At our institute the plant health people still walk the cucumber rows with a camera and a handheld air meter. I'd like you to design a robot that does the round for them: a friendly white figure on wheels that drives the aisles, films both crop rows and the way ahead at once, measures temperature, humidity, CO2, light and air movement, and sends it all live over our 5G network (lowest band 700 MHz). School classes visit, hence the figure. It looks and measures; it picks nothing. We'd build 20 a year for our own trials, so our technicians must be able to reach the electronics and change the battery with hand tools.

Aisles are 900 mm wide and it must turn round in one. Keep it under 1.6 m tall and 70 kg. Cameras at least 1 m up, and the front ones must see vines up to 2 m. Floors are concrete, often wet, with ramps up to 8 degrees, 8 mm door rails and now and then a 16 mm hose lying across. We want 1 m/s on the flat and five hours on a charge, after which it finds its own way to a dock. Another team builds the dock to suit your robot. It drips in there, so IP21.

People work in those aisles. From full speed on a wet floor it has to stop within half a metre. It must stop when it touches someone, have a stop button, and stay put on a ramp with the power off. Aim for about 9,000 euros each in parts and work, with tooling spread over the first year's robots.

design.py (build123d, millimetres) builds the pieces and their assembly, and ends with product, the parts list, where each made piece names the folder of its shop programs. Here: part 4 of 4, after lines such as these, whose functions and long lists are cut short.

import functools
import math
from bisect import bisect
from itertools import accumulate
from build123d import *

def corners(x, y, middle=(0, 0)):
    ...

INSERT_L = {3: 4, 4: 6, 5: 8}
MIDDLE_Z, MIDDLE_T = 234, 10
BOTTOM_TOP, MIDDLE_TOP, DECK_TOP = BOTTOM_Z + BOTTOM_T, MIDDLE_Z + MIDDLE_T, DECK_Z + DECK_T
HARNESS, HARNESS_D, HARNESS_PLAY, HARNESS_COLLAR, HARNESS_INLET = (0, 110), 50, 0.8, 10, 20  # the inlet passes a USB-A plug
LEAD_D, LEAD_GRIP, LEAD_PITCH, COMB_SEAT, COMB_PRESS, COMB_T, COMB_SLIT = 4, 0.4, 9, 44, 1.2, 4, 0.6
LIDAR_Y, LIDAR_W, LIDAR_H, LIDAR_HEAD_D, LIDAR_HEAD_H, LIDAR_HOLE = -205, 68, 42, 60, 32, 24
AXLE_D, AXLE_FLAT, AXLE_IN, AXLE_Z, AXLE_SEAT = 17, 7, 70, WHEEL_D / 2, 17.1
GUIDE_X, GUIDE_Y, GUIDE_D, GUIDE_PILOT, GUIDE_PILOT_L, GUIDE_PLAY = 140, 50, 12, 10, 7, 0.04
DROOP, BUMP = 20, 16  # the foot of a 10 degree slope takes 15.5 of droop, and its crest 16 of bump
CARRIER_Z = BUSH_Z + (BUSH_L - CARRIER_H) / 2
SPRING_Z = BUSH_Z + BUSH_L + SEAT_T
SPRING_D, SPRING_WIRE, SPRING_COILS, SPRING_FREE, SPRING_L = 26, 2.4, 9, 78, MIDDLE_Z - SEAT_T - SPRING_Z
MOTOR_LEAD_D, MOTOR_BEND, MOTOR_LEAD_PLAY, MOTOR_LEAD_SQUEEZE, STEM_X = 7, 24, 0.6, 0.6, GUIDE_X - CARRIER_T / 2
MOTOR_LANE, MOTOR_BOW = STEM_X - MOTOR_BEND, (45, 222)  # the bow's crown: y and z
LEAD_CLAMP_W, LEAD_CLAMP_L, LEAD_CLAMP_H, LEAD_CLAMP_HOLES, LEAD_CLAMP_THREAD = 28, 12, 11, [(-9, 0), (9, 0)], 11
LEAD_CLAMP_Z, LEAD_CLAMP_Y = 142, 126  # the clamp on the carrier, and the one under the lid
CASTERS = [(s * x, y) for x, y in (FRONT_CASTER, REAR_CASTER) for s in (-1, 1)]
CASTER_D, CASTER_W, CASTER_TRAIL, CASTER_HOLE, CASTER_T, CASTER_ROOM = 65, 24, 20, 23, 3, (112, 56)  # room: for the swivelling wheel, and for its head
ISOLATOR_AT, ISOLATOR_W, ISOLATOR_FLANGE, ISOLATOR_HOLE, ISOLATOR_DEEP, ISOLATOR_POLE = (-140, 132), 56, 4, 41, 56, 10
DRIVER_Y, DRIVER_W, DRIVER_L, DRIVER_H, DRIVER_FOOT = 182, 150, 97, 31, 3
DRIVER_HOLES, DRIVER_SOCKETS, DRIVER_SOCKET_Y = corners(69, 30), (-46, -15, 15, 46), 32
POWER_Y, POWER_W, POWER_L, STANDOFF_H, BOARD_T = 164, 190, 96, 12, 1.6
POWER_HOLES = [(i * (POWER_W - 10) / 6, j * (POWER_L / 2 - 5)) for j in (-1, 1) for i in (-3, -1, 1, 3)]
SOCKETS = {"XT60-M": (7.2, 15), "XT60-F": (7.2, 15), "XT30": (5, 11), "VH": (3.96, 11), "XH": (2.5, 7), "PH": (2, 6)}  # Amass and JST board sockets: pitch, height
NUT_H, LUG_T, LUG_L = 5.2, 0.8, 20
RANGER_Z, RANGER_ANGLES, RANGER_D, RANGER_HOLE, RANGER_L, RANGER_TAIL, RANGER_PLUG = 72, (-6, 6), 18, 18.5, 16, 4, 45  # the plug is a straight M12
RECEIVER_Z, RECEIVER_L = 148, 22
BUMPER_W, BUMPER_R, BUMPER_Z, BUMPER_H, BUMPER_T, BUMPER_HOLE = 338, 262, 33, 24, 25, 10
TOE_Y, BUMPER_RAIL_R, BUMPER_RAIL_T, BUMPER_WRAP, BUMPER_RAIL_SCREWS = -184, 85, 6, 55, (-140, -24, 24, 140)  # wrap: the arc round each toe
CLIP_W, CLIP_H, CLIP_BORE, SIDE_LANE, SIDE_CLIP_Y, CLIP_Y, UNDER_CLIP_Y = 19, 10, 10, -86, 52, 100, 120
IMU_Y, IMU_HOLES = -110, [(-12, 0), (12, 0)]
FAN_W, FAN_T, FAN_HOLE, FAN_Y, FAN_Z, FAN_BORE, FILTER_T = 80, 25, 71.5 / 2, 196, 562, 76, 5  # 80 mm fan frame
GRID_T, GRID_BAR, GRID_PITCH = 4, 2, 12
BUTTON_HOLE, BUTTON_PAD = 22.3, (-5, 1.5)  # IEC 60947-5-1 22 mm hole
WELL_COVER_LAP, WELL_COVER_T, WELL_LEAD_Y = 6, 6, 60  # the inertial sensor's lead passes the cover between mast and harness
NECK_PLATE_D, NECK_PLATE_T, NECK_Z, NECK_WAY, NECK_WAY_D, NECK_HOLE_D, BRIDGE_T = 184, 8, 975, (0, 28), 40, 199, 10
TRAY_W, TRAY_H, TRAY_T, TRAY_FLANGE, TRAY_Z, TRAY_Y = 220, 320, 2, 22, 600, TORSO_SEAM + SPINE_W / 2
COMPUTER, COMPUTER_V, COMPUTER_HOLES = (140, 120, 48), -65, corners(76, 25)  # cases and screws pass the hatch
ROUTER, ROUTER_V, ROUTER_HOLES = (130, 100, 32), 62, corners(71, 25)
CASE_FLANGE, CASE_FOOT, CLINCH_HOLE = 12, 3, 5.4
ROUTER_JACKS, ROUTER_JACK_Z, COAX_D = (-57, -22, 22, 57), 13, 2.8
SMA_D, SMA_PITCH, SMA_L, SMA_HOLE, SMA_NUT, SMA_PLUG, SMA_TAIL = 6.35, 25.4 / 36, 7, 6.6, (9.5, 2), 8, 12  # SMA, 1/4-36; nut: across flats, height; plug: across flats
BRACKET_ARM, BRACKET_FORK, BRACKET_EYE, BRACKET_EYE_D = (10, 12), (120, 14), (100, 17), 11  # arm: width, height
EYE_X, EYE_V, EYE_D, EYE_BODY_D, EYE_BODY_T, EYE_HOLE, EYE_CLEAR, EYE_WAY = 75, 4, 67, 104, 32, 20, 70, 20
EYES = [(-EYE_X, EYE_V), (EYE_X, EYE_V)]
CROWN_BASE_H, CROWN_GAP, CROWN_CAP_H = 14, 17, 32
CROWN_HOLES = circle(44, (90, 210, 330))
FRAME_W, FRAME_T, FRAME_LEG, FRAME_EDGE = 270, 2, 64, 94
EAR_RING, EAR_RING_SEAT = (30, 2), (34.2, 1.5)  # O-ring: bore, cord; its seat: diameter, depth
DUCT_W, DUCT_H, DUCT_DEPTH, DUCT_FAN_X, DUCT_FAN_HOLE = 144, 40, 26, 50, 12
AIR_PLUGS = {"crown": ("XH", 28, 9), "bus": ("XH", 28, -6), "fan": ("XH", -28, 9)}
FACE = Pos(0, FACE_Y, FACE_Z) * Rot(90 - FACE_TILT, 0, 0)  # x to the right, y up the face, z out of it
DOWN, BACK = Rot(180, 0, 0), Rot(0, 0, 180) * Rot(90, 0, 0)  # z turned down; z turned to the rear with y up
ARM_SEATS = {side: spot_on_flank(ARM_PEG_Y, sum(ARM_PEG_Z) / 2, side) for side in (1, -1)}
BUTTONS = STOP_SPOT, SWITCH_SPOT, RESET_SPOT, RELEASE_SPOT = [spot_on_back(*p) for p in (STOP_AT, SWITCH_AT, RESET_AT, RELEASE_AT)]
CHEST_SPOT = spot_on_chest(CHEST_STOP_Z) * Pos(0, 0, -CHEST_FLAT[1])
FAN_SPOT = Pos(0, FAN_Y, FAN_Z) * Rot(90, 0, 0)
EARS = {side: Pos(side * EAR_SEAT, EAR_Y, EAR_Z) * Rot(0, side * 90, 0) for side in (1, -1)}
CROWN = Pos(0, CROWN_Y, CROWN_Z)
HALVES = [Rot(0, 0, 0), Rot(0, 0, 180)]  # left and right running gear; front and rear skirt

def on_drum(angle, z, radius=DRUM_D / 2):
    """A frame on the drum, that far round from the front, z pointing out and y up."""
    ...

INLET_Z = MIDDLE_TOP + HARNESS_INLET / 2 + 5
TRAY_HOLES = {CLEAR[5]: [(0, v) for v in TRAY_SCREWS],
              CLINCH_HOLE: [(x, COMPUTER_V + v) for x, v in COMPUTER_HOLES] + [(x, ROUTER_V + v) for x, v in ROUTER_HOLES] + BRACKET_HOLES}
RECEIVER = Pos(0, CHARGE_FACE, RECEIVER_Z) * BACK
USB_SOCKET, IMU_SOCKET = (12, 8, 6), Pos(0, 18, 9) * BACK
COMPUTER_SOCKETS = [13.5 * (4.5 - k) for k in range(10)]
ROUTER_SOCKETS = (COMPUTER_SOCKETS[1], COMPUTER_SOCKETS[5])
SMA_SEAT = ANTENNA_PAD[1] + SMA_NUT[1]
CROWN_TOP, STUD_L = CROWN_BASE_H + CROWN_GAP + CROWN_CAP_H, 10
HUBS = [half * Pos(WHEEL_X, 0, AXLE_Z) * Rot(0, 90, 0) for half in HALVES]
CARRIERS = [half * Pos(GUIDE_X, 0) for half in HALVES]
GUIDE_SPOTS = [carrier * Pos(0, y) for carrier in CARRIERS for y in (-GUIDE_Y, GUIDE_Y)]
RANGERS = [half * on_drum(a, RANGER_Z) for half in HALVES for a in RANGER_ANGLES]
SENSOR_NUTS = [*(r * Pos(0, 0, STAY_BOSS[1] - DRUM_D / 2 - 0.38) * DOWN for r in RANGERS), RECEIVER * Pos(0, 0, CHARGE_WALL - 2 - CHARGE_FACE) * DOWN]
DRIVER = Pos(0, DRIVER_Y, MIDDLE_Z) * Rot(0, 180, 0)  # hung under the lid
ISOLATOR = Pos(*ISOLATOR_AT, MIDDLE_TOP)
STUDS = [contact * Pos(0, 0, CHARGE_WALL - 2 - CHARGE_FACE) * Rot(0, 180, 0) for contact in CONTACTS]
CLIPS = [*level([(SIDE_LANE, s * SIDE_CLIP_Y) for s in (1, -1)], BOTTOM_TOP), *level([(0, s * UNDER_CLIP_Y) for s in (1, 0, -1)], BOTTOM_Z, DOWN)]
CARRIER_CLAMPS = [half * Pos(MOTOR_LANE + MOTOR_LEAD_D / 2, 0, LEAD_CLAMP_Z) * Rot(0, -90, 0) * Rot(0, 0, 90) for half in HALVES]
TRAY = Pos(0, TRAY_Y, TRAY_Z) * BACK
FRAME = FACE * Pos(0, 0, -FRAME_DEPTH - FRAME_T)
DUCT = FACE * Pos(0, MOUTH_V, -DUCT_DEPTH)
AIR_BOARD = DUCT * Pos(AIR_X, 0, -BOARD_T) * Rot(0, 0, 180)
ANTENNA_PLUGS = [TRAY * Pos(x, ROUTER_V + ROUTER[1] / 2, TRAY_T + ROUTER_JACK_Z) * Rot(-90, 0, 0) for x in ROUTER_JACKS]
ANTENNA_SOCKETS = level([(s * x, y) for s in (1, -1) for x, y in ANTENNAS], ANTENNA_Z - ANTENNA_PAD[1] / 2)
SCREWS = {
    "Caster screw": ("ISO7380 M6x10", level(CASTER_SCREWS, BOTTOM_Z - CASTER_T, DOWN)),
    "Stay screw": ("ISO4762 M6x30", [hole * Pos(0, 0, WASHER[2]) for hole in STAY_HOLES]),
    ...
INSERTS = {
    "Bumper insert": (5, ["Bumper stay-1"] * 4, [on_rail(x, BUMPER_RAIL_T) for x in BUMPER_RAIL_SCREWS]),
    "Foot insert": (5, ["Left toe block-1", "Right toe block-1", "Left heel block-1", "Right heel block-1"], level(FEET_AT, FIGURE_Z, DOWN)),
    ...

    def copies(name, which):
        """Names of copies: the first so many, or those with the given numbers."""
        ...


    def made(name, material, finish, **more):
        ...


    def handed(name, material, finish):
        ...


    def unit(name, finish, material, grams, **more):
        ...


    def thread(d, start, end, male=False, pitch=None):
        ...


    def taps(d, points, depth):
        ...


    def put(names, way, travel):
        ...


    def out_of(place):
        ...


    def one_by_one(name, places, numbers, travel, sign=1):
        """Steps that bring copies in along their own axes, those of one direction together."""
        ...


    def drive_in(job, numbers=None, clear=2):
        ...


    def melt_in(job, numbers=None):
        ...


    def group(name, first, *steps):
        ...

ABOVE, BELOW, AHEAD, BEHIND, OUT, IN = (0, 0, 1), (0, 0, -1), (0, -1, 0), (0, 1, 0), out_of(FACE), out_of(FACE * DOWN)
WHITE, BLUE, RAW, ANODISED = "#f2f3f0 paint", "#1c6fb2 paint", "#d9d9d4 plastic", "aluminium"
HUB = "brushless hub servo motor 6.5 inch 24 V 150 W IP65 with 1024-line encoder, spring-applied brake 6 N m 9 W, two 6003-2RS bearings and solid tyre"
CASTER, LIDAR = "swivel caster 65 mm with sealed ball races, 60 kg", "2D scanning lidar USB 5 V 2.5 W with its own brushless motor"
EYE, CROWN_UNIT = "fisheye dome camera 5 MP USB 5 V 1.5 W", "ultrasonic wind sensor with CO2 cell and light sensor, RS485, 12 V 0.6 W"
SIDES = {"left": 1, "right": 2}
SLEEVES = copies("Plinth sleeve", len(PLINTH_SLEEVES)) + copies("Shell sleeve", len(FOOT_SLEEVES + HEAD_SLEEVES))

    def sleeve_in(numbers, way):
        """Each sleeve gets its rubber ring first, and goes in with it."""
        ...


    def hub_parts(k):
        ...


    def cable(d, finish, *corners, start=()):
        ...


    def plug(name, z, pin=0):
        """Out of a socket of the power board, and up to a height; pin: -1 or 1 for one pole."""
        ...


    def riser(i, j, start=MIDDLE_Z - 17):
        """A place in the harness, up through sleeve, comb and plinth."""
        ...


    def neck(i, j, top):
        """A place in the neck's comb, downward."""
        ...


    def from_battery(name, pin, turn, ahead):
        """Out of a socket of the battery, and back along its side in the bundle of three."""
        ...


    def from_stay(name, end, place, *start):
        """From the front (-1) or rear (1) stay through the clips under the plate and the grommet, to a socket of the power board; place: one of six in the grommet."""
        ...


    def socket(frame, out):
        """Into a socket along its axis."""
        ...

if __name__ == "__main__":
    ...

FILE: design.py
    def computer(k, drop):
        """Into a socket of the computer, coming from so far below or above it."""
        frame = TRAY * Pos(COMPUTER_SOCKETS[k], COMPUTER_V + COMPUTER[1] / 4, TRAY_T + COMPUTER[2])
        return [frame * Pos(0, drop, 24), *socket(frame, 24)]

    def router(k, out):
        return socket(TRAY * Pos(ROUTER_SOCKETS[k], ROUTER_V + ROUTER[1] / 4, TRAY_T + ROUTER[2]), out)

    def driver(k, pin=0, out=27):
        return socket(DRIVER * Pos(DRIVER_SOCKETS[k] + pin * 4, DRIVER_SOCKET_Y, DRIVER_H + 4), out)

    def sensor(place, length):
        """Out of a sensor's socket, straight for the length of its plug."""
        return socket(place * Pos(0, 0, -length - RANGER_TAIL) * DOWN, RANGER_PLUG + 8)[::-1]

    def isolator(pole, drop):
        return socket(ISOLATOR * Pos(0, pole * ISOLATOR_POLE, -ISOLATOR_DEEP) * DOWN, drop)

    def button(spot, length=34, out=20):
        return socket(spot * Pos(0, 0, BUTTON_PAD[1] - length) * DOWN, out)

    def air_plug(name, out, pin=0):
        kind, x, v = AIR_PLUGS[name]
        pitch, high = SOCKETS[kind]
        return socket(AIR_BOARD * Pos(x + pin * pitch / 2, v, -high) * DOWN, out)

    def motor_lead(side, k, sign):
        """Out of the hollow axle and up its guide to the carrier's clamp, in a slack bow of 170 mm to the clamp under the lid, and on to the driver."""
        lane, lid, grip, end = sign * MOTOR_LANE, MIDDLE_Z - MOTOR_LEAD_D / 2, LEAD_CLAMP_L / 2, driver(k)[0].position
        bend = [Vector(-sign, 0, 0).rotate(Axis.Y, sign * a) for a in (0, 30, 60, 90)]
        rise = [(Vector(sign * (STEM_X + 4), 0, AXLE_Z), bend[0]),
                *((Vector(sign * STEM_X, 0, AXLE_Z + MOTOR_BEND) + way.rotate(Axis.Y, -sign * 90) * MOTOR_BEND, way) for way in bend),
                (Vector(lane, 0, LEAD_CLAMP_Z + grip), bend[-1])]
        return cable(MOTOR_LEAD_D, BLACK, (lane, LEAD_CLAMP_Y - grip, lid), (lane, LEAD_CLAMP_Y + grip + 14, lid), (lane, end.Y, end.Z), *driver(k),
                     start=[*((f"{side} carrier", *stop) for stop in rise), ("chassis", (lane, *MOTOR_BOW), Vector(0, 4, 1).normalized())])

    def coax(jack, spot, lane):
        """From a jack of the router down beside the cases, through the bracket's eye, and up into an antenna's socket."""
        top = socket(jack * Pos(0, 0, SMA_L + SMA_TAIL), 20 + 2 * lane)
        eye, low = (math.copysign(BRACKET_EYE[0] + 2 * lane, spot.position.X), BRACKET_EYE[1]), socket(spot * Pos(0, 0, -SMA_TAIL) * DOWN, 18 - 2 * lane)
        past_tray = (math.copysign(BRACKET_FORK[0], spot.position.X), BRACKET_EYE[1] + 4 * lane)
        return cable(COAX_D, BLACK, *top[::-1], (*eye, top[0].position.Z), *[(*place, low[0].position.Z) for place in (eye, past_tray)], *low)

    def over(place, z):
        return place.position.X, place.position.Y, z

    RED, BLACK, GREY, ORANGE = "#b3261e plastic", "black plastic", "grey plastic", "#d9861c plastic"
    POLES = {1: RED, -1: BLACK}
    LUGS = {pin: STUDS[pin < 0] * Pos(0, LUG_L, NUT_H + 2.4) for pin in POLES}
    # Rails
    #   25.6 V battery: LiFePO4 pack with its BMS, the isolator on the lid, 30 A fuse F1, 4 mm2 leads on XT60; the dock charges it with 4 A through diode D2 and fuse F2
    #   25.6 V drives: relays K1 and K2 in series, 24 A peak, 4 mm2 leads on XT60 of the other gender; nothing bridges either, and R2 charges the driver from the end of the stop circuit
    #   25.6 V logic: 5 A fuse F3 and the main switch, 3 A, for computer, router, stop circuit, brakes and the 12 V converter
    #   12 V: converter U1 on the power board, 0.4 A, for both fans, the air board, the crown, the rangers and the dock receiver
    #   5 V: the computer's USB ports, 1.8 A, for cameras, lidar and inertial sensor; 5 V on the power board and 3.3 V on the air board: a regulator each, 5 mA
    # Stop circuit
    #   stop buttons on hatch and chest, in series: one contact of either drops K3 on its plus side, the other K4 on its minus side; each holds itself, returns only by the reset button, and alone cuts K1, K2, the brakes and R2
    #   safety edges: the front one drops K5 and the rear one K6, with the same effect, and each takes the enable of its direction from the motor driver
    #   creeping clear: on the computer's order K7 restores the supply for 2 s, timed by a one-shot, and only while one edge is pressed and the other free; the free edge still stops the robot
    #   the board's controller reads both channels, each edge, the circuit's end and the far side of K1 and of K2, and refuses to start if they disagree; if it hangs, a watchdog drops K1, K2 and the brakes in 50 ms
    #   brakes: on without current, 12 N m together: they stop 1 m/s in 0.3 m on a wet level floor, and hold 1.4 times the pull of 10 degrees; on a slope the inertial sensor limits the speed to 0.3 m/s, and the robot backs at 0.15 m/s
    #   the lidar slows the robot to 0.15 m/s near things, which an edge's travel absorbs, and guards the bare flanks: nothing may stand within 400 mm of the centre for a turn on the spot
    #   release button: lifts both brakes while it is held, to push the robot
    # Drivers, inputs and their cables
    #   hub motors with Hall sensors and encoders: one channel each of the motor driver, 15 A peak, by a hybrid lead through the axle; its two brake cores run on to Q4 on the power board
    #   motor driver: RS485 port 1 of the computer; power board, battery gauge, dock receiver, rangers, air board and crown: RS485 port 2, by way of the power board's hub, in four-core leads
    #   four cameras, lidar with its motor, inertial sensor: a USB port and lead each; router: Ethernet lead, a supply lead looped on from the computer's plug, and a coaxial lead to each antenna
    #   stop and reset buttons on the hatch: five cores; the chest's stop button: four, from the hatch's; release button: four; each edge: two; the driver's direction enables: three; cooling fan: three, with its speed signal; mouth fan: two wires to the air board
    # Each lead has a keyed plug, of which only the socket is drawn
    cables = [
        # battery, isolator, drives, brakes and dock
        cable(4, RED, *from_battery("power", 1, 210, 125), *isolator(-1, 40)),
        cable(4, RED, *isolator(1, 16)[::-1], *plug("battery", 172, 1)[::-1]),
        cable(4, BLACK, *from_battery("power", -1, 90, 118), (SIDE_LANE, CLIP_Y, 156), *plug("battery", 156, -1)[::-1]),
        cable(4, GREY, *from_battery("gauge", 0, 330, 132), (SIDE_LANE + 2, CLIP_Y + 6, 134), (40, CLIP_Y + 8, 134), *plug("gauge", 134)[::-1]),
        *[cable(4, colour, *plug("drives", 160, -pin), *driver(2, pin)) for pin, colour in POLES.items()],
        *[cable(3, colour, *plug("dock", 161 + 2 * pin, -pin), over(LUGS[pin], 161 + 2 * pin), LUGS[pin]) for pin, colour in POLES.items()],
        motor_lead("left", 0, 1), motor_lead("right", 3, -1),
        cable(3, BLACK, *driver(0, -2, 14)[::-1], (30, 185, 185), *plug("brakes", 165, 2)[::-1]),
        cable(3, BLACK, *driver(3, 2, 14)[::-1], (-80, 195, 165), *plug("brakes", 150, -2)[::-1]),
        # safety edges, rangers and dock receiver
        cable(3, GREY, *plug("directions", 168), *driver(1, -2, 31)),
        *[from_stay(f"bumper {k}", end, 3 * k - 3, *socket(HALVES[k - 1] * on_drum(0, BUMPER_Z + BUMPER_H / 2, reach) * DOWN, 45)[::-1])
          for k, end, reach in ((1, -1, BUMPER_RAIL_R - TOE_Y), (2, 1, BUMPER_R))],
        *[from_stay(f"ranger {k}", end, place, *sensor(RANGERS[k - 1], RANGER_L)) for k, end, place in ((1, -1, 1), (2, -1, 2), (3, 1, 4), (4, 1, 5))],
        cable(3, GREY, *sensor(RECEIVER, RECEIVER_L), (50, 173, RECEIVER_Z), *plug("receiver", RECEIVER_Z)[::-1]),
        # harness to the computer and the router
        cable(LEAD_D, GREY, *driver(1)[::-1], (-6, 150, 186), *riser(-1, 1), (-20, 119, 490), *computer(3, -30)),
        cable(LEAD_D, ORANGE, *socket(Pos(-LIDAR_W / 2 - 8, LIDAR_Y + 16, MIDDLE_TOP + 16) * Rot(0, -90, 0), 45)[::-1], (-70, -90, MIDDLE_TOP + 12), (0, 40, INLET_Z),
              *riser(0, -1, INLET_Z), *computer(4, -40)),
        cable(LEAD_D, BLACK, *plug("computer", 150), *riser(0, 0), (4, HARNESS[1], 460), *computer(5, -30)),
        cable(LEAD_D, GREY, *plug("bus", 150), *riser(1, 1), (34, 125, 500), *computer(7, -30)),
        cable(LEAD_D, BLACK, *computer(5, 40)[:0:-1], *router(1, 40)),
        cable(LEAD_D, BLACK, *socket(Pos(0, IMU_Y, DECK_TOP) * IMU_SOCKET * Pos(0, 0, USB_SOCKET[2]), 14)[::-1], (30, -50, DECK_TOP + 9), (30, 10, DECK_TOP + 9), (0, WELL_LEAD_Y, DECK_TOP + 9), (0, WELL_LEAD_Y, 450), *computer(6, -60)),
        cable(5, "#2c62b8 plastic", *computer(1, 40)[:0:-1], *router(0, 40)),
        *[coax(ANTENNA_PLUGS[k], spot, lane) for k, spot, lane in zip((0, 1, 3, 2), ANTENNA_SOCKETS, (-1, 1, -1, 1))],
        # hatch, with slack to lift it off
        cable(LEAD_D, BLACK, *plug("main switch", 150), *riser(-1, -1), (-95, 165, 500), (-50, 110, 600), *button(SWITCH_SPOT)),
        cable(LEAD_D, BLACK, *plug("stop", 150), *riser(1, -1), (95, 165, 500), (50, 110, 600), *button(STOP_SPOT, 42)),
        cable(3, BLACK, *button(STOP_SPOT * Pos(5, 0), 42, 16)[::-1], *button(RESET_SPOT, 34, 26)),
        cable(3, BLACK, *button(STOP_SPOT * Pos(-5, 0), 42, 16)[::-1], (125, 95, 720), (125, -40, 720), (70, -110, 610), *socket(CHEST_SPOT * Pos(0, 0, -42) * DOWN, 20)),  # round the tray to the chest
        cable(LEAD_D, BLACK, *plug("release", 176), (0, 124, 176), *riser(1, 0), (80, 140, 480), (-24, 125, 570), *button(RELEASE_SPOT, 34, 30)),
        cable(LEAD_D, BLACK, *plug("fan", 150), *riser(-1, 0), (-90, 135, 460), *socket(FAN_SPOT * Pos(-25, -FAN_W / 2, GRID_T + FAN_T / 2) * Rot(90, 0, 0), 40)),
        # head, with slack to lift off the face
        cable(LEAD_D, GREY, *plug("head", 150), riser(0, 1)[0], (0, HARNESS[1] + LEAD_PITCH, 700), *neck(0, 1, NECK_Z + 95)[::-1], (0, -15, NECK_Z + 95), *air_plug("bus", 26)),
        *[cable(LEAD_D, BLACK, *socket(FRAME * Pos(*eye, FRAME_T - USB_SOCKET[2]) * DOWN, 24)[::-1], FRAME * Pos(i * 45, 8, -125), *neck(i, -1, NECK_Z + 60), *computer(k, 220))
          for eye, i, k in zip(EYES, (-1, 1), (0, 9))],
        *[cable(LEAD_D, BLACK, *socket(EARS[side] * Pos(0, 0, -20 - USB_SOCKET[2]) * DOWN, 80)[::-1], *neck(side, 1, NECK_Z + 130), *computer(k, 220)) for side, k in ((-1, 2), (1, 8))],
        cable(LEAD_D, GREY, *socket(CROWN * Pos(0, 0, -10) * DOWN, 80)[::-1], (0, 90, NECK_Z + 160), (-24, 20, NECK_Z + 110), FACE * Pos(-60, -90, -100), *air_plug("crown", 30)),
        *[cable(1.2, colour, *socket(DUCT * Pos(DUCT_FAN_X - 13.5, -7 - pin, -7) * DOWN, 16 - 2 * pin)[::-1], *air_plug("fan", 14 - 2 * pin, -pin)) for pin, colour in POLES.items()],
        cable(3, BLACK, CROWN * Pos(10, 12, CROWN_BASE_H), CROWN * Pos(10, 12, CROWN_BASE_H + CROWN_GAP)),  # the light sensor's lead crosses the wind gap
    ]

    product = {
        "name": "5G greenhouse plant health inspection robot",
        "yearly": 20,
        "pieces": {
            **made("Bottom plate", "mild steel S235", "dark grey paint"),
            **made("Middle plate", "aluminium 5052-H32", "#2b3442 paint"),
            **made("Deck", "aluminium 5052-H32", ANODISED),
            **made("Neck plate", "aluminium 5052-H32", ANODISED),
            **made("Chassis post", "aluminium 6061-T6", ANODISED),
            **made("Plinth spacer", "aluminium 6061-T6", "black paint"),
            **made("Head post", "aluminium 6061-T6", ANODISED),
            **made("Deck post", "aluminium 6063-T6", "black paint"),
            **made("Spine", "aluminium 6063-T6", ANODISED),
            **made("Harness sleeve", "PA12", "black plastic"),
            **made("Front skirt", "stainless steel 304", "#d9d6ca stainless steel"),
            **made("Rear skirt", "stainless steel 304", "#d9d6ca stainless steel"),
            **made("Guide post", "hardened shaft steel", "chrome"),
            **made("Buffer ring", "rubber EPDM", "black rubber"),
            **made("Wheel carrier", "steel C45", "zinc steel"),
            **made("Axle cap", "mild steel S235", "zinc steel"),
            **made("Spring seat", "acetal (POM)", "white plastic"),
            **made("Wheel box", "PA12", "black plastic"),
            **made("Well apron", "rubber EPDM", "black rubber"),
            **made("Battery drawer", "aluminium 5052-H32", ANODISED),
            **made("Drawer keeper", "PA12", RAW),
            **made("Spring sleeve", "acetal (POM)", "white plastic"),
            **made("Wheel spring", "stainless steel 304", "stainless steel"),
            **made("Battery pad", "foam", "black foam"),
            **made("Battery strap", "aluminium 5052-H32", ANODISED),
            **made("Power board", "FR4", "green plastic"),
            **made("Air board", "FR4", "green plastic"),
            **made("Charging block", "PA12", "black plastic"),
            **made("Charging contact", "brass C360", "nickel"),
            **made("Electronics tray", "aluminium 5052-H32", ANODISED),
            **made("Head frame", "aluminium 5052-H32", ANODISED),
            **made("Plinth", "ABS", BLUE),
            **made("Torso front", "ABS", WHITE),
            **made("Torso back", "ABS", WHITE),
            **made("Head front", "ABS", WHITE),
            **made("Head back", "ABS", WHITE),
            **handed("arm", "PA12", WHITE),
            **handed("shoulder pad", "PA12", RAW),
            **handed("seam strip", "PA12", RAW),
            **handed("toe block", "PA12", RAW),
            **handed("heel block", "PA12", RAW),
            **handed("head lip", "PA12", RAW),
            **handed("face drain", "PA12", RAW),
            **made("Front well cover", "PA12", RAW),
            **made("Rear well cover", "PA12", RAW),
            **handed("ear mount", "PA12", RAW),
            **handed("ear disc", "PA12", BLUE),
            **made("Hatch", "PA12", WHITE),
            **made("Hatch frame", "PA12", RAW),
            **made("Air filter", "foam", "dark grey foam"),
            **made("Filter grid", "PA12", "black plastic"),
            **made("Neck bridge", "PA12", RAW),
            **made("Neck collar", "PA12", WHITE),
            **made("Crown collar", "PA12", WHITE),
            **made("Crown backing", "PA12", RAW),
            **made("Mouth duct", "PA12", RAW),
            **made("Port eyelet", "stainless steel 303", "stainless steel"),
            **made("Face rail", "PA12", RAW),
            **made("Eye seal", "foam", "light grey foam"),
            **made("Bumper stay", "PA12", RAW),
            **made("Bumper rail", "aluminium 5052-H32", ANODISED),
            **made("Rear stay", "PA12", RAW),
            **made("Lead guide", "PA12", "black plastic"),
            **made("Lead clamp", "PA12", "black plastic"),
            **made("Antenna bracket", "PA12", RAW),
            **made("Shell sleeve", "stainless steel 303", "stainless steel"),
            **made("Plinth sleeve", "stainless steel 303", "stainless steel"),
            **made("Cushion ring", "rubber EPDM", "black rubber"),
            **made("Cable comb", "rubber EPDM", "black rubber"),
            **made("Inlet plug", "rubber EPDM", "black rubber"),
            **made("Face gasket", "foam", "light grey foam"),
            **made("Face panel", "acrylic", "#b7bfe2 plastic"),
            "Hub stator": unit(HUB, "copper", "steel", 1300),
            "Hub rotor": unit(HUB, "dark grey paint", "aluminium", 1250),
            "Brake magnet": unit(HUB, "steel", "steel", 470),
            "Brake cover": unit(HUB, "dark grey paint", "aluminium", 110),
            "Tyre": unit(HUB, "black rubber", "rubber", 420),
            "Bearing inner ring": unit(HUB, "steel", "steel", 14),
            "Bearing outer ring": unit(HUB, "steel", "steel", 25),
            "Linear bearing": unit("linear ball bearing LM12LUU, stainless, sealed at both ends", "stainless steel", "stainless steel", 80),
            "Circlip": unit("circlip DIN 471 21 x 1.2", "stainless steel", "stainless spring steel 301", 1.5, flexible=True),
            "Caster plate": unit(CASTER, "zinc steel", "steel", 180),
            "Caster fork": unit(CASTER, "zinc steel", "steel", 135),
            "Caster wheel": unit(CASTER, "grey rubber", "polyurethane", 95),
            "Battery": unit("LiFePO4 battery 25.6 V 20 Ah with protection board (BMS), thermistor and RS485 gauge", "#24467c plastic", "ABS", 4800),
            "Isolator": unit("rotary battery isolator switch 48 V 100 A, IP66", "#c0281e plastic", "PA6", 160),
            "Motor driver": unit("two-channel hub servo driver 24 V, 15 A peak a channel, RS485, an enable input for each direction", "black paint", "aluminium", 480),
            "Inertial sensor": unit("inertial sensor USB 5 V 0.2 W", "#c2571a paint", "aluminium", 50, threads=taps(4, IMU_HOLES, 8)),
            "Lidar base": unit(LIDAR, "#c9cdbb paint", "aluminium", 190, threads=taps(3, corners(LIDAR_HOLE, LIDAR_HOLE), 8)),
            "Lidar rotor": unit(LIDAR, "steel", "steel", 25),
            "Lidar head": unit(LIDAR, "black plastic", "PC", 45),
            "Ranger": unit("ultrasonic ranger M18 x 1, RS485, 12 V 0.2 W, IP67", "#c8c8c0 plastic", "PBT", 20, threads=[thread(RANGER_D, (0, 0, 0), (0, 0, -RANGER_L), True, 1)]),
            "Dock receiver": unit("infrared beacon receiver M18 x 1, RS485, 12 V 0.2 W, IP67", "black plastic", "PBT", 22, threads=[thread(RANGER_D, (0, 0, 0), (0, 0, -RECEIVER_L), True, 1)]),
            "Sensor nut": unit("lock nut M18 x 1", "black plastic", "PBT", 2, threads=[thread(RANGER_D, (0, 0, 0), (0, 0, 4), pitch=1)]),
            "Bumper": unit("self-adhesive safety edge 24 x 25 x 485, ends curved to order, normally closed, 24 V, IP65", "black rubber", "rubber", 185),
            "Rear bumper": unit("self-adhesive safety edge 24 x 25 x 365, normally closed, 24 V, IP65", "black rubber", "rubber", 130),
            "Computer": unit("fanless embedded computer 24 V 30 W with USB, RS485 and Ethernet", "black paint", "aluminium", 1200),
            "Router": unit("industrial 5G router 24 V 10 W", "#4a5560 paint", "aluminium", 520,
                           threads=[thread(SMA_D, (x, ROUTER[1] / 2, ROUTER_JACK_Z), (x, ROUTER[1] / 2 + SMA_L, ROUTER_JACK_Z), True, SMA_PITCH) for x in ROUTER_JACKS]),
            "Antenna": unit("5G dipole rod antenna with SMA plug", "black plastic", "TPE", 14, threads=[thread(SMA_D, (0, 0, 0), (0, 0, SMA_L + 0.5), pitch=SMA_PITCH)]),
            "Antenna socket": unit("SMA bulkhead socket for RG316", "brass", "brass", 4, threads=[thread(SMA_D, (0, 0, 0), (0, 0, SMA_SEAT + SMA_L), True, SMA_PITCH)]),
            "Antenna plug": unit("SMA plug for RG316", "brass", "brass", 3, threads=[thread(SMA_D, (0, 0, 0), (0, 0, SMA_L), pitch=SMA_PITCH)]),
            "Antenna nut": unit("SMA lock nut 1/4-36", "brass", "brass", 0.8, threads=[thread(SMA_D, (0, 0, 0), (0, 0, SMA_NUT[1]), pitch=SMA_PITCH)]),
            "Cooling fan": unit("fan 80 x 25, 12 V 1.8 W, with speed signal", "black plastic", "PBT", 85),
            "Mouth fan": unit("fan 30 x 7, 12 V 0.6 W", "black plastic", "PBT", 7),
            "Stop button": unit("emergency stop mushroom switch 22 mm, two contacts normally closed, 24 V 3 A, IP65", "#c0281e plastic", "PA6", 45, threads=[thread(22, (0, 0, 0), (0, 0, -16), True, 1)]),
            "Main switch": unit("latching push switch 22 mm, 36 V 5 A, IP65", "stainless steel", "stainless steel", 35, threads=[thread(22, (0, 0, 0), (0, 0, -16), True, 1)]),
            "Reset button": unit("push button 22 mm, normally open, 36 V 2 A, IP65", "#1c6fb2 plastic", "PA6", 25, threads=[thread(22, (0, 0, 0), (0, 0, -16), True, 1)]),
            "Release button": unit("push button 22 mm, two contacts normally open, 36 V 2 A, IP65", "black plastic", "PA6", 28, threads=[thread(22, (0, 0, 0), (0, 0, -16), True, 1)]),
            "Button nut": unit("lock nut M22 x 1", "nickel", "brass", 8, threads=[thread(22, (0, 0, 0), (0, 0, 4), pitch=1)]),
            "Hatch seal": unit("self-adhesive EPDM foam tape 6 x 4", "black foam", "foam", 3),
            "Head seal": unit("self-adhesive EPDM foam tape 8 x 3", "black foam", "foam", 3),
            "Ear O-ring": {"bought": f"ORING {EAR_RING[0]}x{EAR_RING[1]}", "material": "rubber EPDM"},
            "Vent plug": unit("porous PTFE vent plug 6.2 x 3 for a 6 mm bore, IP64", "black plastic", "PTFE", 0.1),
            "Eye camera": unit(EYE, "white plastic", "ABS", 130, threads=taps(4, [(-EYE_HOLE, 0), (EYE_HOLE, 0)], 8)),
            "Eye dome": unit(EYE, "black plastic", "PC", 45),
            "Ear camera": unit("camera 7 MP with CS lens, USB 5 V 1.5 W", "black paint", "aluminium", 110),
            "Wind sensor": unit(CROWN_UNIT, "white plastic", "ABS", 200, threads=taps(4, CROWN_HOLES, 9) + [thread(6, (0, 0, CROWN_TOP), (0, 0, CROWN_TOP - STUD_L - 2))]),
            "Light sensor": unit(CROWN_UNIT, "aluminium", "aluminium", 90, threads=[thread(6, (0, 0, 0), (0, 0, -STUD_L), True)]),
            "Standoff": unit("hexagon standoff M3 x 12, male and female", "brass", "brass", 2.5,
                             threads=[thread(3, (0, 0, 0), (0, 0, -6), True), thread(3, (0, 0, STANDOFF_H), (0, 0, STANDOFF_H - 7))]),
            "Slot nut": unit("T-slot nut M5 for slot 8", "zinc steel", "steel", 10, threads=[thread(5, (0, 0, 2), (0, 0, -4.5))]),
            "Grommet": unit("split rubber grommet for a 22 mm hole", "black rubber", "rubber", 4),
            "Cable clip": unit("self-adhesive cable clip for 10 mm", "black plastic", "PA6", 1.5),
            "Ring terminal": unit("crimp ring terminal M6 for 1.5 mm2", "nickel", "copper", 1.5),
            "Contact nut": {"bought": "ISO4032 M6"},
            "Washer": {"bought": "ISO7089 M6"},
            "Guide washer": unit("thick washer DIN 7349 M6, 17 x 3", "black paint", "stainless steel 304", 4.6),
            "Clinch nut": {"bought": "CLINCH M4"},
            **{job: {"bought": f"INSERT M{d}x{INSERT_L[d]}"} for job, (d, _, _) in INSERTS.items()},
            **{job: {"bought": standard, "finish": "black paint" if job in ("Upper post screw", "Guide screw") else "stainless steel", "material": "stainless steel 304"} for job, (standard, _) in SCREWS.items()},
        },
        "bodies": {
            "chassis": ["Bottom plate-1"],
            **{f"{side} carrier": [f"Wheel carrier-{k}", f"Axle cap-{k}", f"Hub stator-{k}", f"Brake magnet-{k}", *copies("Linear bearing", (2 * k - 1, 2 * k)),
                                   *copies("Circlip", (2 * k - 1, 2 * k, 2 * k + 3, 2 * k + 4)), *copies("Spring seat", (2 * k - 1, 2 * k)),
                                   *copies("Bearing inner ring", (2 * k - 1, 2 * k)), *copies("Axle screw", range(4 * k - 3, 4 * k + 1)),
                                   f"Lead guide-{k}", f"Lead clamp-{k}", *copies("Lead guide screw", (2 * k - 1, 2 * k))] for side, k in SIDES.items()},
            **{f"{side} wheel": [f"Hub rotor-{k}", f"Brake cover-{k}", f"Tyre-{k}", *copies("Bearing outer ring", (2 * k - 1, 2 * k))] for side, k in SIDES.items()},
            **{f"caster fork {k}": [f"Caster fork-{k}"] for k in range(1, 5)},
            **{f"caster wheel {k}": [f"Caster wheel-{k}"] for k in range(1, 5)},
            "lidar head": ["Lidar rotor-1", "Lidar head-1"],
        },
        "joins": [
            *[[f"{job}-{k}", holder, "press"] for job, (_, holders, _) in INSERTS.items() for k, holder in enumerate(holders, 1)],  # knurled and melted in
            *[[f"Circlip-{k}", f"Linear bearing-{(k - 1) % 4 + 1}", "snap"] for k in range(1, 9)],
            *[[apron, "Bottom plate-1", "glue"] for apron in copies("Well apron", 2)],
            *[[f"Buffer ring-{k}", f"Guide post-{(k - 1) % 4 + 1}", "press"] for k in range(1, 9)],
            *[[nut, "Electronics tray-1", "press"] for nut in copies("Clinch nut", len(TRAY_HOLES[CLINCH_HOLE]))],
            *[[f"Cushion ring-{k}", sleeve, "press"] for k, sleeve in enumerate(SLEEVES, 1)],
            *[[clip, "Bottom plate-1", "glue"] for clip in copies("Cable clip", len(CLIPS))],
            *[[f"Face rail-{k}", "Head front-1", "glue"] for k in (1, 2)],
            *[[f"Eye seal-{k}", f"Eye camera-{k}", "glue"] for k in (1, 2)],
            ["Harness sleeve-1", "Middle plate-1", "glue"],  # bedded in sealant
            ["Cable comb-1", "Harness sleeve-1", "press"],
            ["Cable comb-2", "Neck bridge-1", "press"],
            ["Cable comb-3", "Rear well cover-1", "press"],
            *[[f"{end} well cover-1", "Plinth-1", "glue"] for end in ("Front", "Rear")],  # bedded in sealant
            ["Inlet plug-1", "Harness sleeve-1", "press"],
            *[[eyelet, "Head front-1", "glue"] for eyelet in copies("Port eyelet", 5)],
            *[[f"{hand} {piece}-1", shell, "glue"] for hand in ("Left", "Right") for piece, shell in (
                ("shoulder pad", "Torso front-1"), ("shoulder pad", "Torso back-1"), ("seam strip", "Torso front-1"), ("seam strip", "Torso back-1"),
                ("toe block", "Torso front-1"), ("heel block", "Torso back-1"), ("arm", "Torso front-1"), ("arm", "Torso back-1"),
                ("head lip", "Head back-1"), ("ear mount", "Head back-1"), ("ear disc", "Head back-1"), ("face drain", "Head front-1"))],
            *[["Head seal-1", f"{hand} head lip-1", "glue"] for hand in ("Left", "Right")],
            ["Vent plug-1", "Port eyelet-1", "press"],
            ["Neck collar-1", "Head back-1", "glue"],
            ["Torso front-1", "Torso back-1", "glue"],
            ["Hatch frame-1", "Torso back-1", "glue"],
            ["Hatch seal-1", "Hatch frame-1", "glue"],
            ["Air filter-1", "Hatch-1", "press"],
            ["Neck bridge-1", "Head back-1", "glue"],
            ["Crown backing-1", "Head back-1", "glue"],
            ["Crown collar-1", "Head back-1", "glue"],
            ["Mouth duct-1", "Head front-1", "glue"],
            ["Face gasket-1", "Head front-1", "glue"],
            ["Face panel-1", "Face gasket-1", "glue"],
            ["Bumper-1", "Bumper rail-1", "glue"],
            ["Rear bumper-1", "Rear stay-1", "glue"],
            ["Battery pad-1", "Battery drawer-1", "glue"],
        ],

        "joints": [
            *[{"name": f"{side} suspension", "type": "slide", "on": "chassis", "moves": f"{side} carrier", "at": list((CARRIERS[k - 1] * Pos(0, GUIDE_Y, CARRIER_Z)).position),
               "axis": [0, 0, 1], "range": [-DROOP, BUMP]} for side, k in SIDES.items()],  # a wheel droops into hollows and rises over bumps
            *[{"name": f"{side} wheel", "type": "hinge", "on": f"{side} carrier", "moves": f"{side} wheel", "at": list(HUBS[k - 1].position), "axis": [1, 0, 0]} for side, k in SIDES.items()],
            *[{"name": f"caster swivel {k}", "type": "hinge", "on": "chassis", "moves": f"caster fork {k}", "at": [x, y, 75], "axis": [0, 0, 1]} for k, (x, y) in enumerate(CASTERS, 1)],
            *[{"name": f"caster wheel {k}", "type": "hinge", "on": f"caster fork {k}", "moves": f"caster wheel {k}", "at": [x, y + CASTER_TRAIL, CASTER_D / 2], "axis": [1, 0, 0]}
              for k, (x, y) in enumerate(CASTERS, 1)],
            {"name": "lidar", "type": "hinge", "on": "chassis", "moves": "lidar head", "at": [0, LIDAR_Y, MIDDLE_TOP + LIDAR_H], "axis": [0, 0, 1]},
        ],
        "stops": [
            *[{"joint": f"{side} suspension", "at": -DROOP, "between": [f"Linear bearing-{2 * k}", f"Buffer ring-{2 * k}"]} for side, k in SIDES.items()],
            *[{"joint": f"{side} suspension", "at": BUMP, "between": [f"Spring seat-{2 * k}", f"Buffer ring-{2 * k + 4}"]} for side, k in SIDES.items()],
        ],
        "springs": [{"copy": f"Wheel spring-{k}", "from": [("left carrier", "right carrier")[k > 2], [*tuple(g.position)[:2], SPRING_Z]],
                     "to": ["chassis", [*tuple(g.position)[:2], SPRING_Z + SPRING_L]]} for k, g in enumerate(GUIDE_SPOTS, 1)],
        "drives": [
            *[{"joint": f"{side} wheel", "by": [f"Hub stator-{k}", f"Hub rotor-{k}"], "rated": 5, "peak": 12, "speed": 695, "brake": True} for side, k in SIDES.items()],
            {"joint": "lidar", "by": ["Lidar base-1", "Lidar rotor-1"], "rated": 0.005, "peak": 0.012, "speed": 3600, "brake": False},
        ],
        "rolls": {"along": [0, -1, 0], "wheels": [["left wheel", "Tyre-1"], ["right wheel", "Tyre-2"], *[[f"caster wheel {k}", f"Caster wheel-{k}"] for k in range(1, 5)]]},
        "cables": cables,
        "order": [
            {"put": ["Bottom plate-1"]},
            *[put([f"Caster plate-{k}", f"Caster fork-{k}", f"Caster wheel-{k}"], BELOW, 20) for k in range(1, 5)],
            *drive_in("Caster screw"), put("Grommet-1", ABOVE, 14), put(copies("Cable clip", 2), ABOVE, 20), put(copies("Cable clip", (3, 4, 5)), BELOW, 20),
            group("front stay", "Bumper stay-1", *melt_in("Bumper insert"), *one_by_one("Ranger", RANGERS, (1, 2), 25), *one_by_one("Sensor nut", SENSOR_NUTS, (1, 2), 16),
                  put("Bumper rail-1", AHEAD, 50), *drive_in("Bumper screw"), put("Bumper-1", AHEAD, 50)),
            group("rear stay", "Rear stay-1", *one_by_one("Ranger", RANGERS, (3, 4), 25), *one_by_one("Sensor nut", SENSOR_NUTS, (3, 4), 16), put("Rear bumper-1", BEHIND, 40)),
            put("@front stay", AHEAD, 110), put("@rear stay", BEHIND, 110),
            put(copies("Washer", range(5, 13)), BELOW, 10), *drive_in("Stay screw"),
            put(copies("Chassis post", 4), ABOVE, 20), *drive_in("Lower post screw"),
            put(copies("Guide post", 4), ABOVE, 20), put(copies("Buffer ring", 4), ABOVE, 150), put(copies("Well apron", 2), ABOVE, 20),
            *[step for side, k in SIDES.items() for step in (
                group(f"{side} drive", f"Wheel carrier-{k}", put(copies("Linear bearing", (2 * k - 1, 2 * k)), ABOVE, 55), put(copies("Circlip", (2 * k - 1, 2 * k)), ABOVE, 10),
                      put(copies("Circlip", (2 * k + 3, 2 * k + 4)), BELOW, 10), put(hub_parts(k), out_of(HUBS[k - 1]), 45),
                      put(f"Axle cap-{k}", BELOW, 20), *drive_in("Axle screw", range(4 * k - 3, 4 * k + 1)),
                      *[put(f"{name}-{k}", out_of(CARRIER_CLAMPS[k - 1]), 20) for name in ("Lead guide", "Lead clamp")], *drive_in("Lead guide screw", (2 * k - 1, 2 * k))),
                put(f"@{side} drive", ABOVE, 245))],
            put(copies("Wheel box", 2), ABOVE, 90), *drive_in("Wheel box screw"),
            put(copies("Spring seat", 4), ABOVE, 80), put(copies("Buffer ring", range(5, 9)), ABOVE, 70), put(copies("Wheel spring", 4), ABOVE, 80), put(copies("Spring sleeve", 4), ABOVE, 70),
            put("Drawer keeper-1", ABOVE, 20), *drive_in("Keeper screw"),
            group("battery drawer", "Battery drawer-1", put("Battery pad-1", ABOVE, 20), put("Battery-1", ABOVE, 20), put(copies("Battery strap", 2), ABOVE, 130), *drive_in("Strap screw")),
            put("@battery drawer", AHEAD, 360), *drive_in("Drawer screw"),
            put(copies("Standoff", len(POWER_HOLES)), ABOVE, 10), put("Power board-1", ABOVE, 130), *drive_in("Power board screw"),
            group("charging port", "Charging block-1", put(copies("Charging contact", 2), BEHIND, 34), put(copies("Contact nut", 2), AHEAD, 18),
                  put("Dock receiver-1", BEHIND, 30), put("Sensor nut-5", AHEAD, 14), put(copies("Ring terminal", 2), AHEAD, 14), put(copies("Contact nut", (3, 4)), AHEAD, 14)),
            put("@charging port", ABOVE, 40), *drive_in("Charging block screw"),
            group("drum lid", "Middle plate-1", put(["Lidar base-1", "Lidar rotor-1", "Lidar head-1"], ABOVE, 20), *drive_in("Lidar screw"), put("Isolator-1", ABOVE, 60), *drive_in("Isolator screw"),
                  put(copies("Deck post", 4), ABOVE, 20), *drive_in("Lower deck screw"), put("Harness sleeve-1", ABOVE, 20),
                  put("Motor driver-1", BELOW, 20), *drive_in("Driver screw")),
            put("@drum lid", ABOVE, 50), *drive_in("Upper post screw"), put(copies("Guide washer", 4), ABOVE, 10), *drive_in("Guide screw"),
            put(copies("Lead clamp", (3, 4)), BELOW, 20), *drive_in("Lead clamp screw"),  # over the motor leads, through the drum's open back
            {"put": ["Front skirt-1"], "path": [[0, -40, 0], [0, 0, 30], [0, -250, 0]]},  # over the bumper's ends
            put("Rear skirt-1", BEHIND, 290), *drive_in("Skirt screw"),
            put("Inlet plug-1", AHEAD, 20),  # round the lidar's lead, before the deck covers it
            group("mast", "Deck-1", put("Spine-1", ABOVE, 20), *drive_in("Lower spine screw"), put(copies("Plinth spacer", 6), ABOVE, 20), *drive_in("Spacer screw"),
                  put("Inertial sensor-1", ABOVE, 20), *drive_in("Inertial sensor screw")),
            put("@mast", ABOVE, 40), *drive_in("Upper deck screw"), put("Cable comb-1", ABOVE, 10),
            put("Plinth-1", ABOVE, 600), *sleeve_in(range(1, 7), ABOVE), *drive_in("Plinth screw"),
            put("Front well cover-1", ABOVE, 600), put("Rear well cover-1", ABOVE, 20), put("Cable comb-3", ABOVE, 14),
            *[put(nut, ABOVE, 530) for nut in copies("Slot nut", 3)],
            group("electronics", "Electronics tray-1", put(copies("Clinch nut", len(TRAY_HOLES[CLINCH_HOLE])), AHEAD, 10),
                  put(["Computer-1", "Router-1"], BEHIND, 20), put(copies("Antenna bracket", 2), BEHIND, 130), *drive_in("Case screw"),
                  put(copies("Antenna socket", 4), BELOW, 20), put(copies("Antenna nut", 4), ABOVE, 12), put(copies("Antenna", 4), ABOVE, 12), put(copies("Antenna plug", 4), ABOVE, 12)),
            put("@electronics", BEHIND, 60), *drive_in("Tray screw"),
            put("Neck plate-1", ABOVE, 20), *drive_in("Upper spine screw"),
            group("toe block 1", "Left toe block-1", *melt_in("Foot insert", [1])), group("toe block 2", "Right toe block-1", *melt_in("Foot insert", [2])),
            group("heel block 1", "Left heel block-1", *melt_in("Foot insert", [3])), group("heel block 2", "Right heel block-1", *melt_in("Foot insert", [4])),
            group("hatch frame", "Hatch frame-1", *melt_in("Hatch insert"), put("Hatch seal-1", BEHIND, 20)),
            group("back", "Torso back-1", put("@hatch frame", AHEAD, 240), put("@heel block 1", BELOW, 30), put("@heel block 2", BELOW, 30)),
            group("torso", "Torso front-1", put("@toe block 1", BELOW, 30), put("@toe block 2", BELOW, 30),
                  put("Stop button-2", out_of(CHEST_SPOT), 50), put("Button nut-5", out_of(CHEST_SPOT * DOWN), 40),
                  put(["Left seam strip-1", "Left shoulder pad-1"], (-1, 0, 0), 30), put(["Right seam strip-1", "Right shoulder pad-1"], (1, 0, 0), 30), put("@back", BEHIND, 40),
                  put("Left arm-1", out_of(ARM_SEATS[1]), 40), put("Right arm-1", out_of(ARM_SEATS[-1]), 40)),
            put("@torso", ABOVE, 600), *sleeve_in(range(7, 11), BELOW), *drive_in("Foot screw"),
            group("hatch", "Hatch-1", *melt_in("Fan insert"),
                  *[put(f"{name}-1", out_of(spot), 50) for name, spot in zip(("Stop button", "Main switch", "Reset button", "Release button"), BUTTONS)],
                  *one_by_one("Button nut", BUTTONS, range(1, 5), 40, -1), put("Air filter-1", AHEAD, 20), put("Filter grid-1", AHEAD, 20), put("Cooling fan-1", AHEAD, 20), *drive_in("Fan screw")),
            put("@hatch", BEHIND, 110), *drive_in("Hatch screw"),
            group("left ear", "Left ear mount-1", *melt_in("Ear insert", (1, 2))), group("right ear", "Right ear mount-1", *melt_in("Ear insert", (3, 4))),
            group("skull", "Head back-1", put("Neck bridge-1", ABOVE, 60), put("Neck collar-1", BELOW, 30), put("Crown backing-1", BELOW, 50), put("Crown collar-1", ABOVE, 50),
                  put(["Wind sensor-1", "Light sensor-1"], ABOVE, 20), *drive_in("Crown screw"),
                  put("@left ear", (-1, 0, 0), 50), put("@right ear", (1, 0, 0), 50), put("Ear O-ring-1", (-1, 0, 0), 10), put("Ear O-ring-2", (1, 0, 0), 10),
                  put("Ear camera-1", (-1, 0, 0), 75), put("Ear camera-2", (1, 0, 0), 75), *drive_in("Ear screw", clear=50),
                  put(["Left ear disc-1"], (1, 0, 0), 30), put(["Right ear disc-1"], (-1, 0, 0), 30), put("Left head lip-1", OUT, 30), put("Right head lip-1", OUT, 30), put("Head seal-1", OUT, 20)),
            put("@skull", ABOVE, 60), put(copies("Washer", 4), ABOVE, 10), *drive_in("Neck screw"), put("Cable comb-2", ABOVE, 14),
            *[group(f"face rail {k}", f"Face rail-{k}", *melt_in("Rail insert", (2 * k - 1, 2 * k))) for k in (1, 2)],
            # Frame and eye screws get their last turn once the pegs are home and the cameras are centred in their holes
            group("eyes", "Head frame-1", put(copies("Head post", 4), IN, 20), *drive_in("Head post screw"), put("@face rail 1", OUT, 30), put("@face rail 2", OUT, 30), *drive_in("Frame screw"),
                  put(["Eye camera-1", "Eye dome-1"], OUT, 40), put(["Eye camera-2", "Eye dome-2"], OUT, 40), *drive_in("Eye screw"), put(copies("Eye seal", 2), OUT, 35)),
            group("mouth", "Mouth duct-1", *melt_in("Duct insert"), put(["Air board-1", "Mouth fan-1"], IN, 20), *drive_in("Air board screw"), *drive_in("Mouth fan screw")),
            group("face", "Head front-1", put(copies("Port eyelet", 5), OUT, 10), put("Vent plug-1", IN, 10), put(["Left face drain-1", "Right face drain-1"], IN, 30),
                  put("@mouth", IN, 50), put("@eyes", IN, 40),
                  put("Face gasket-1", OUT, 35), put("Face panel-1", OUT, 35)),
            put("@face", OUT, 220), *sleeve_in(range(11, 15), IN), *drive_in("Head screw"),
        ],
        "show": [
            {"move": {"lidar": 720}, "seconds": 0.6, "steady": True},
            {"move": {"roll": 800, "lidar": 2520}, "seconds": 1.8},
            {"move": {"roll": 900, "left suspension": 8, "lidar": 2880}, "seconds": 0.4},
            {"move": {"roll": 1000, "left suspension": 0, "right suspension": 8, "lidar": 3240}, "seconds": 0.4},
            {"move": {"roll": 1100, "right suspension": 0, "lidar": 3600}, "seconds": 0.4},
            {"move": {"lidar": 4320}, "seconds": 0.6, "steady": True},
            {"move": {"roll": 1000, "lidar": 4680, **{f"caster swivel {k}": 180 for k in range(1, 5)}}, "seconds": 0.5},
            {"move": {"roll": 0, "lidar": 6120}, "seconds": 2},
        ],
        "spec": {"grams": 60000, "size": [None, None, 1400], "volts": 25.6, "watts": 80, "run_hours": 5, "ip": 21},
    }
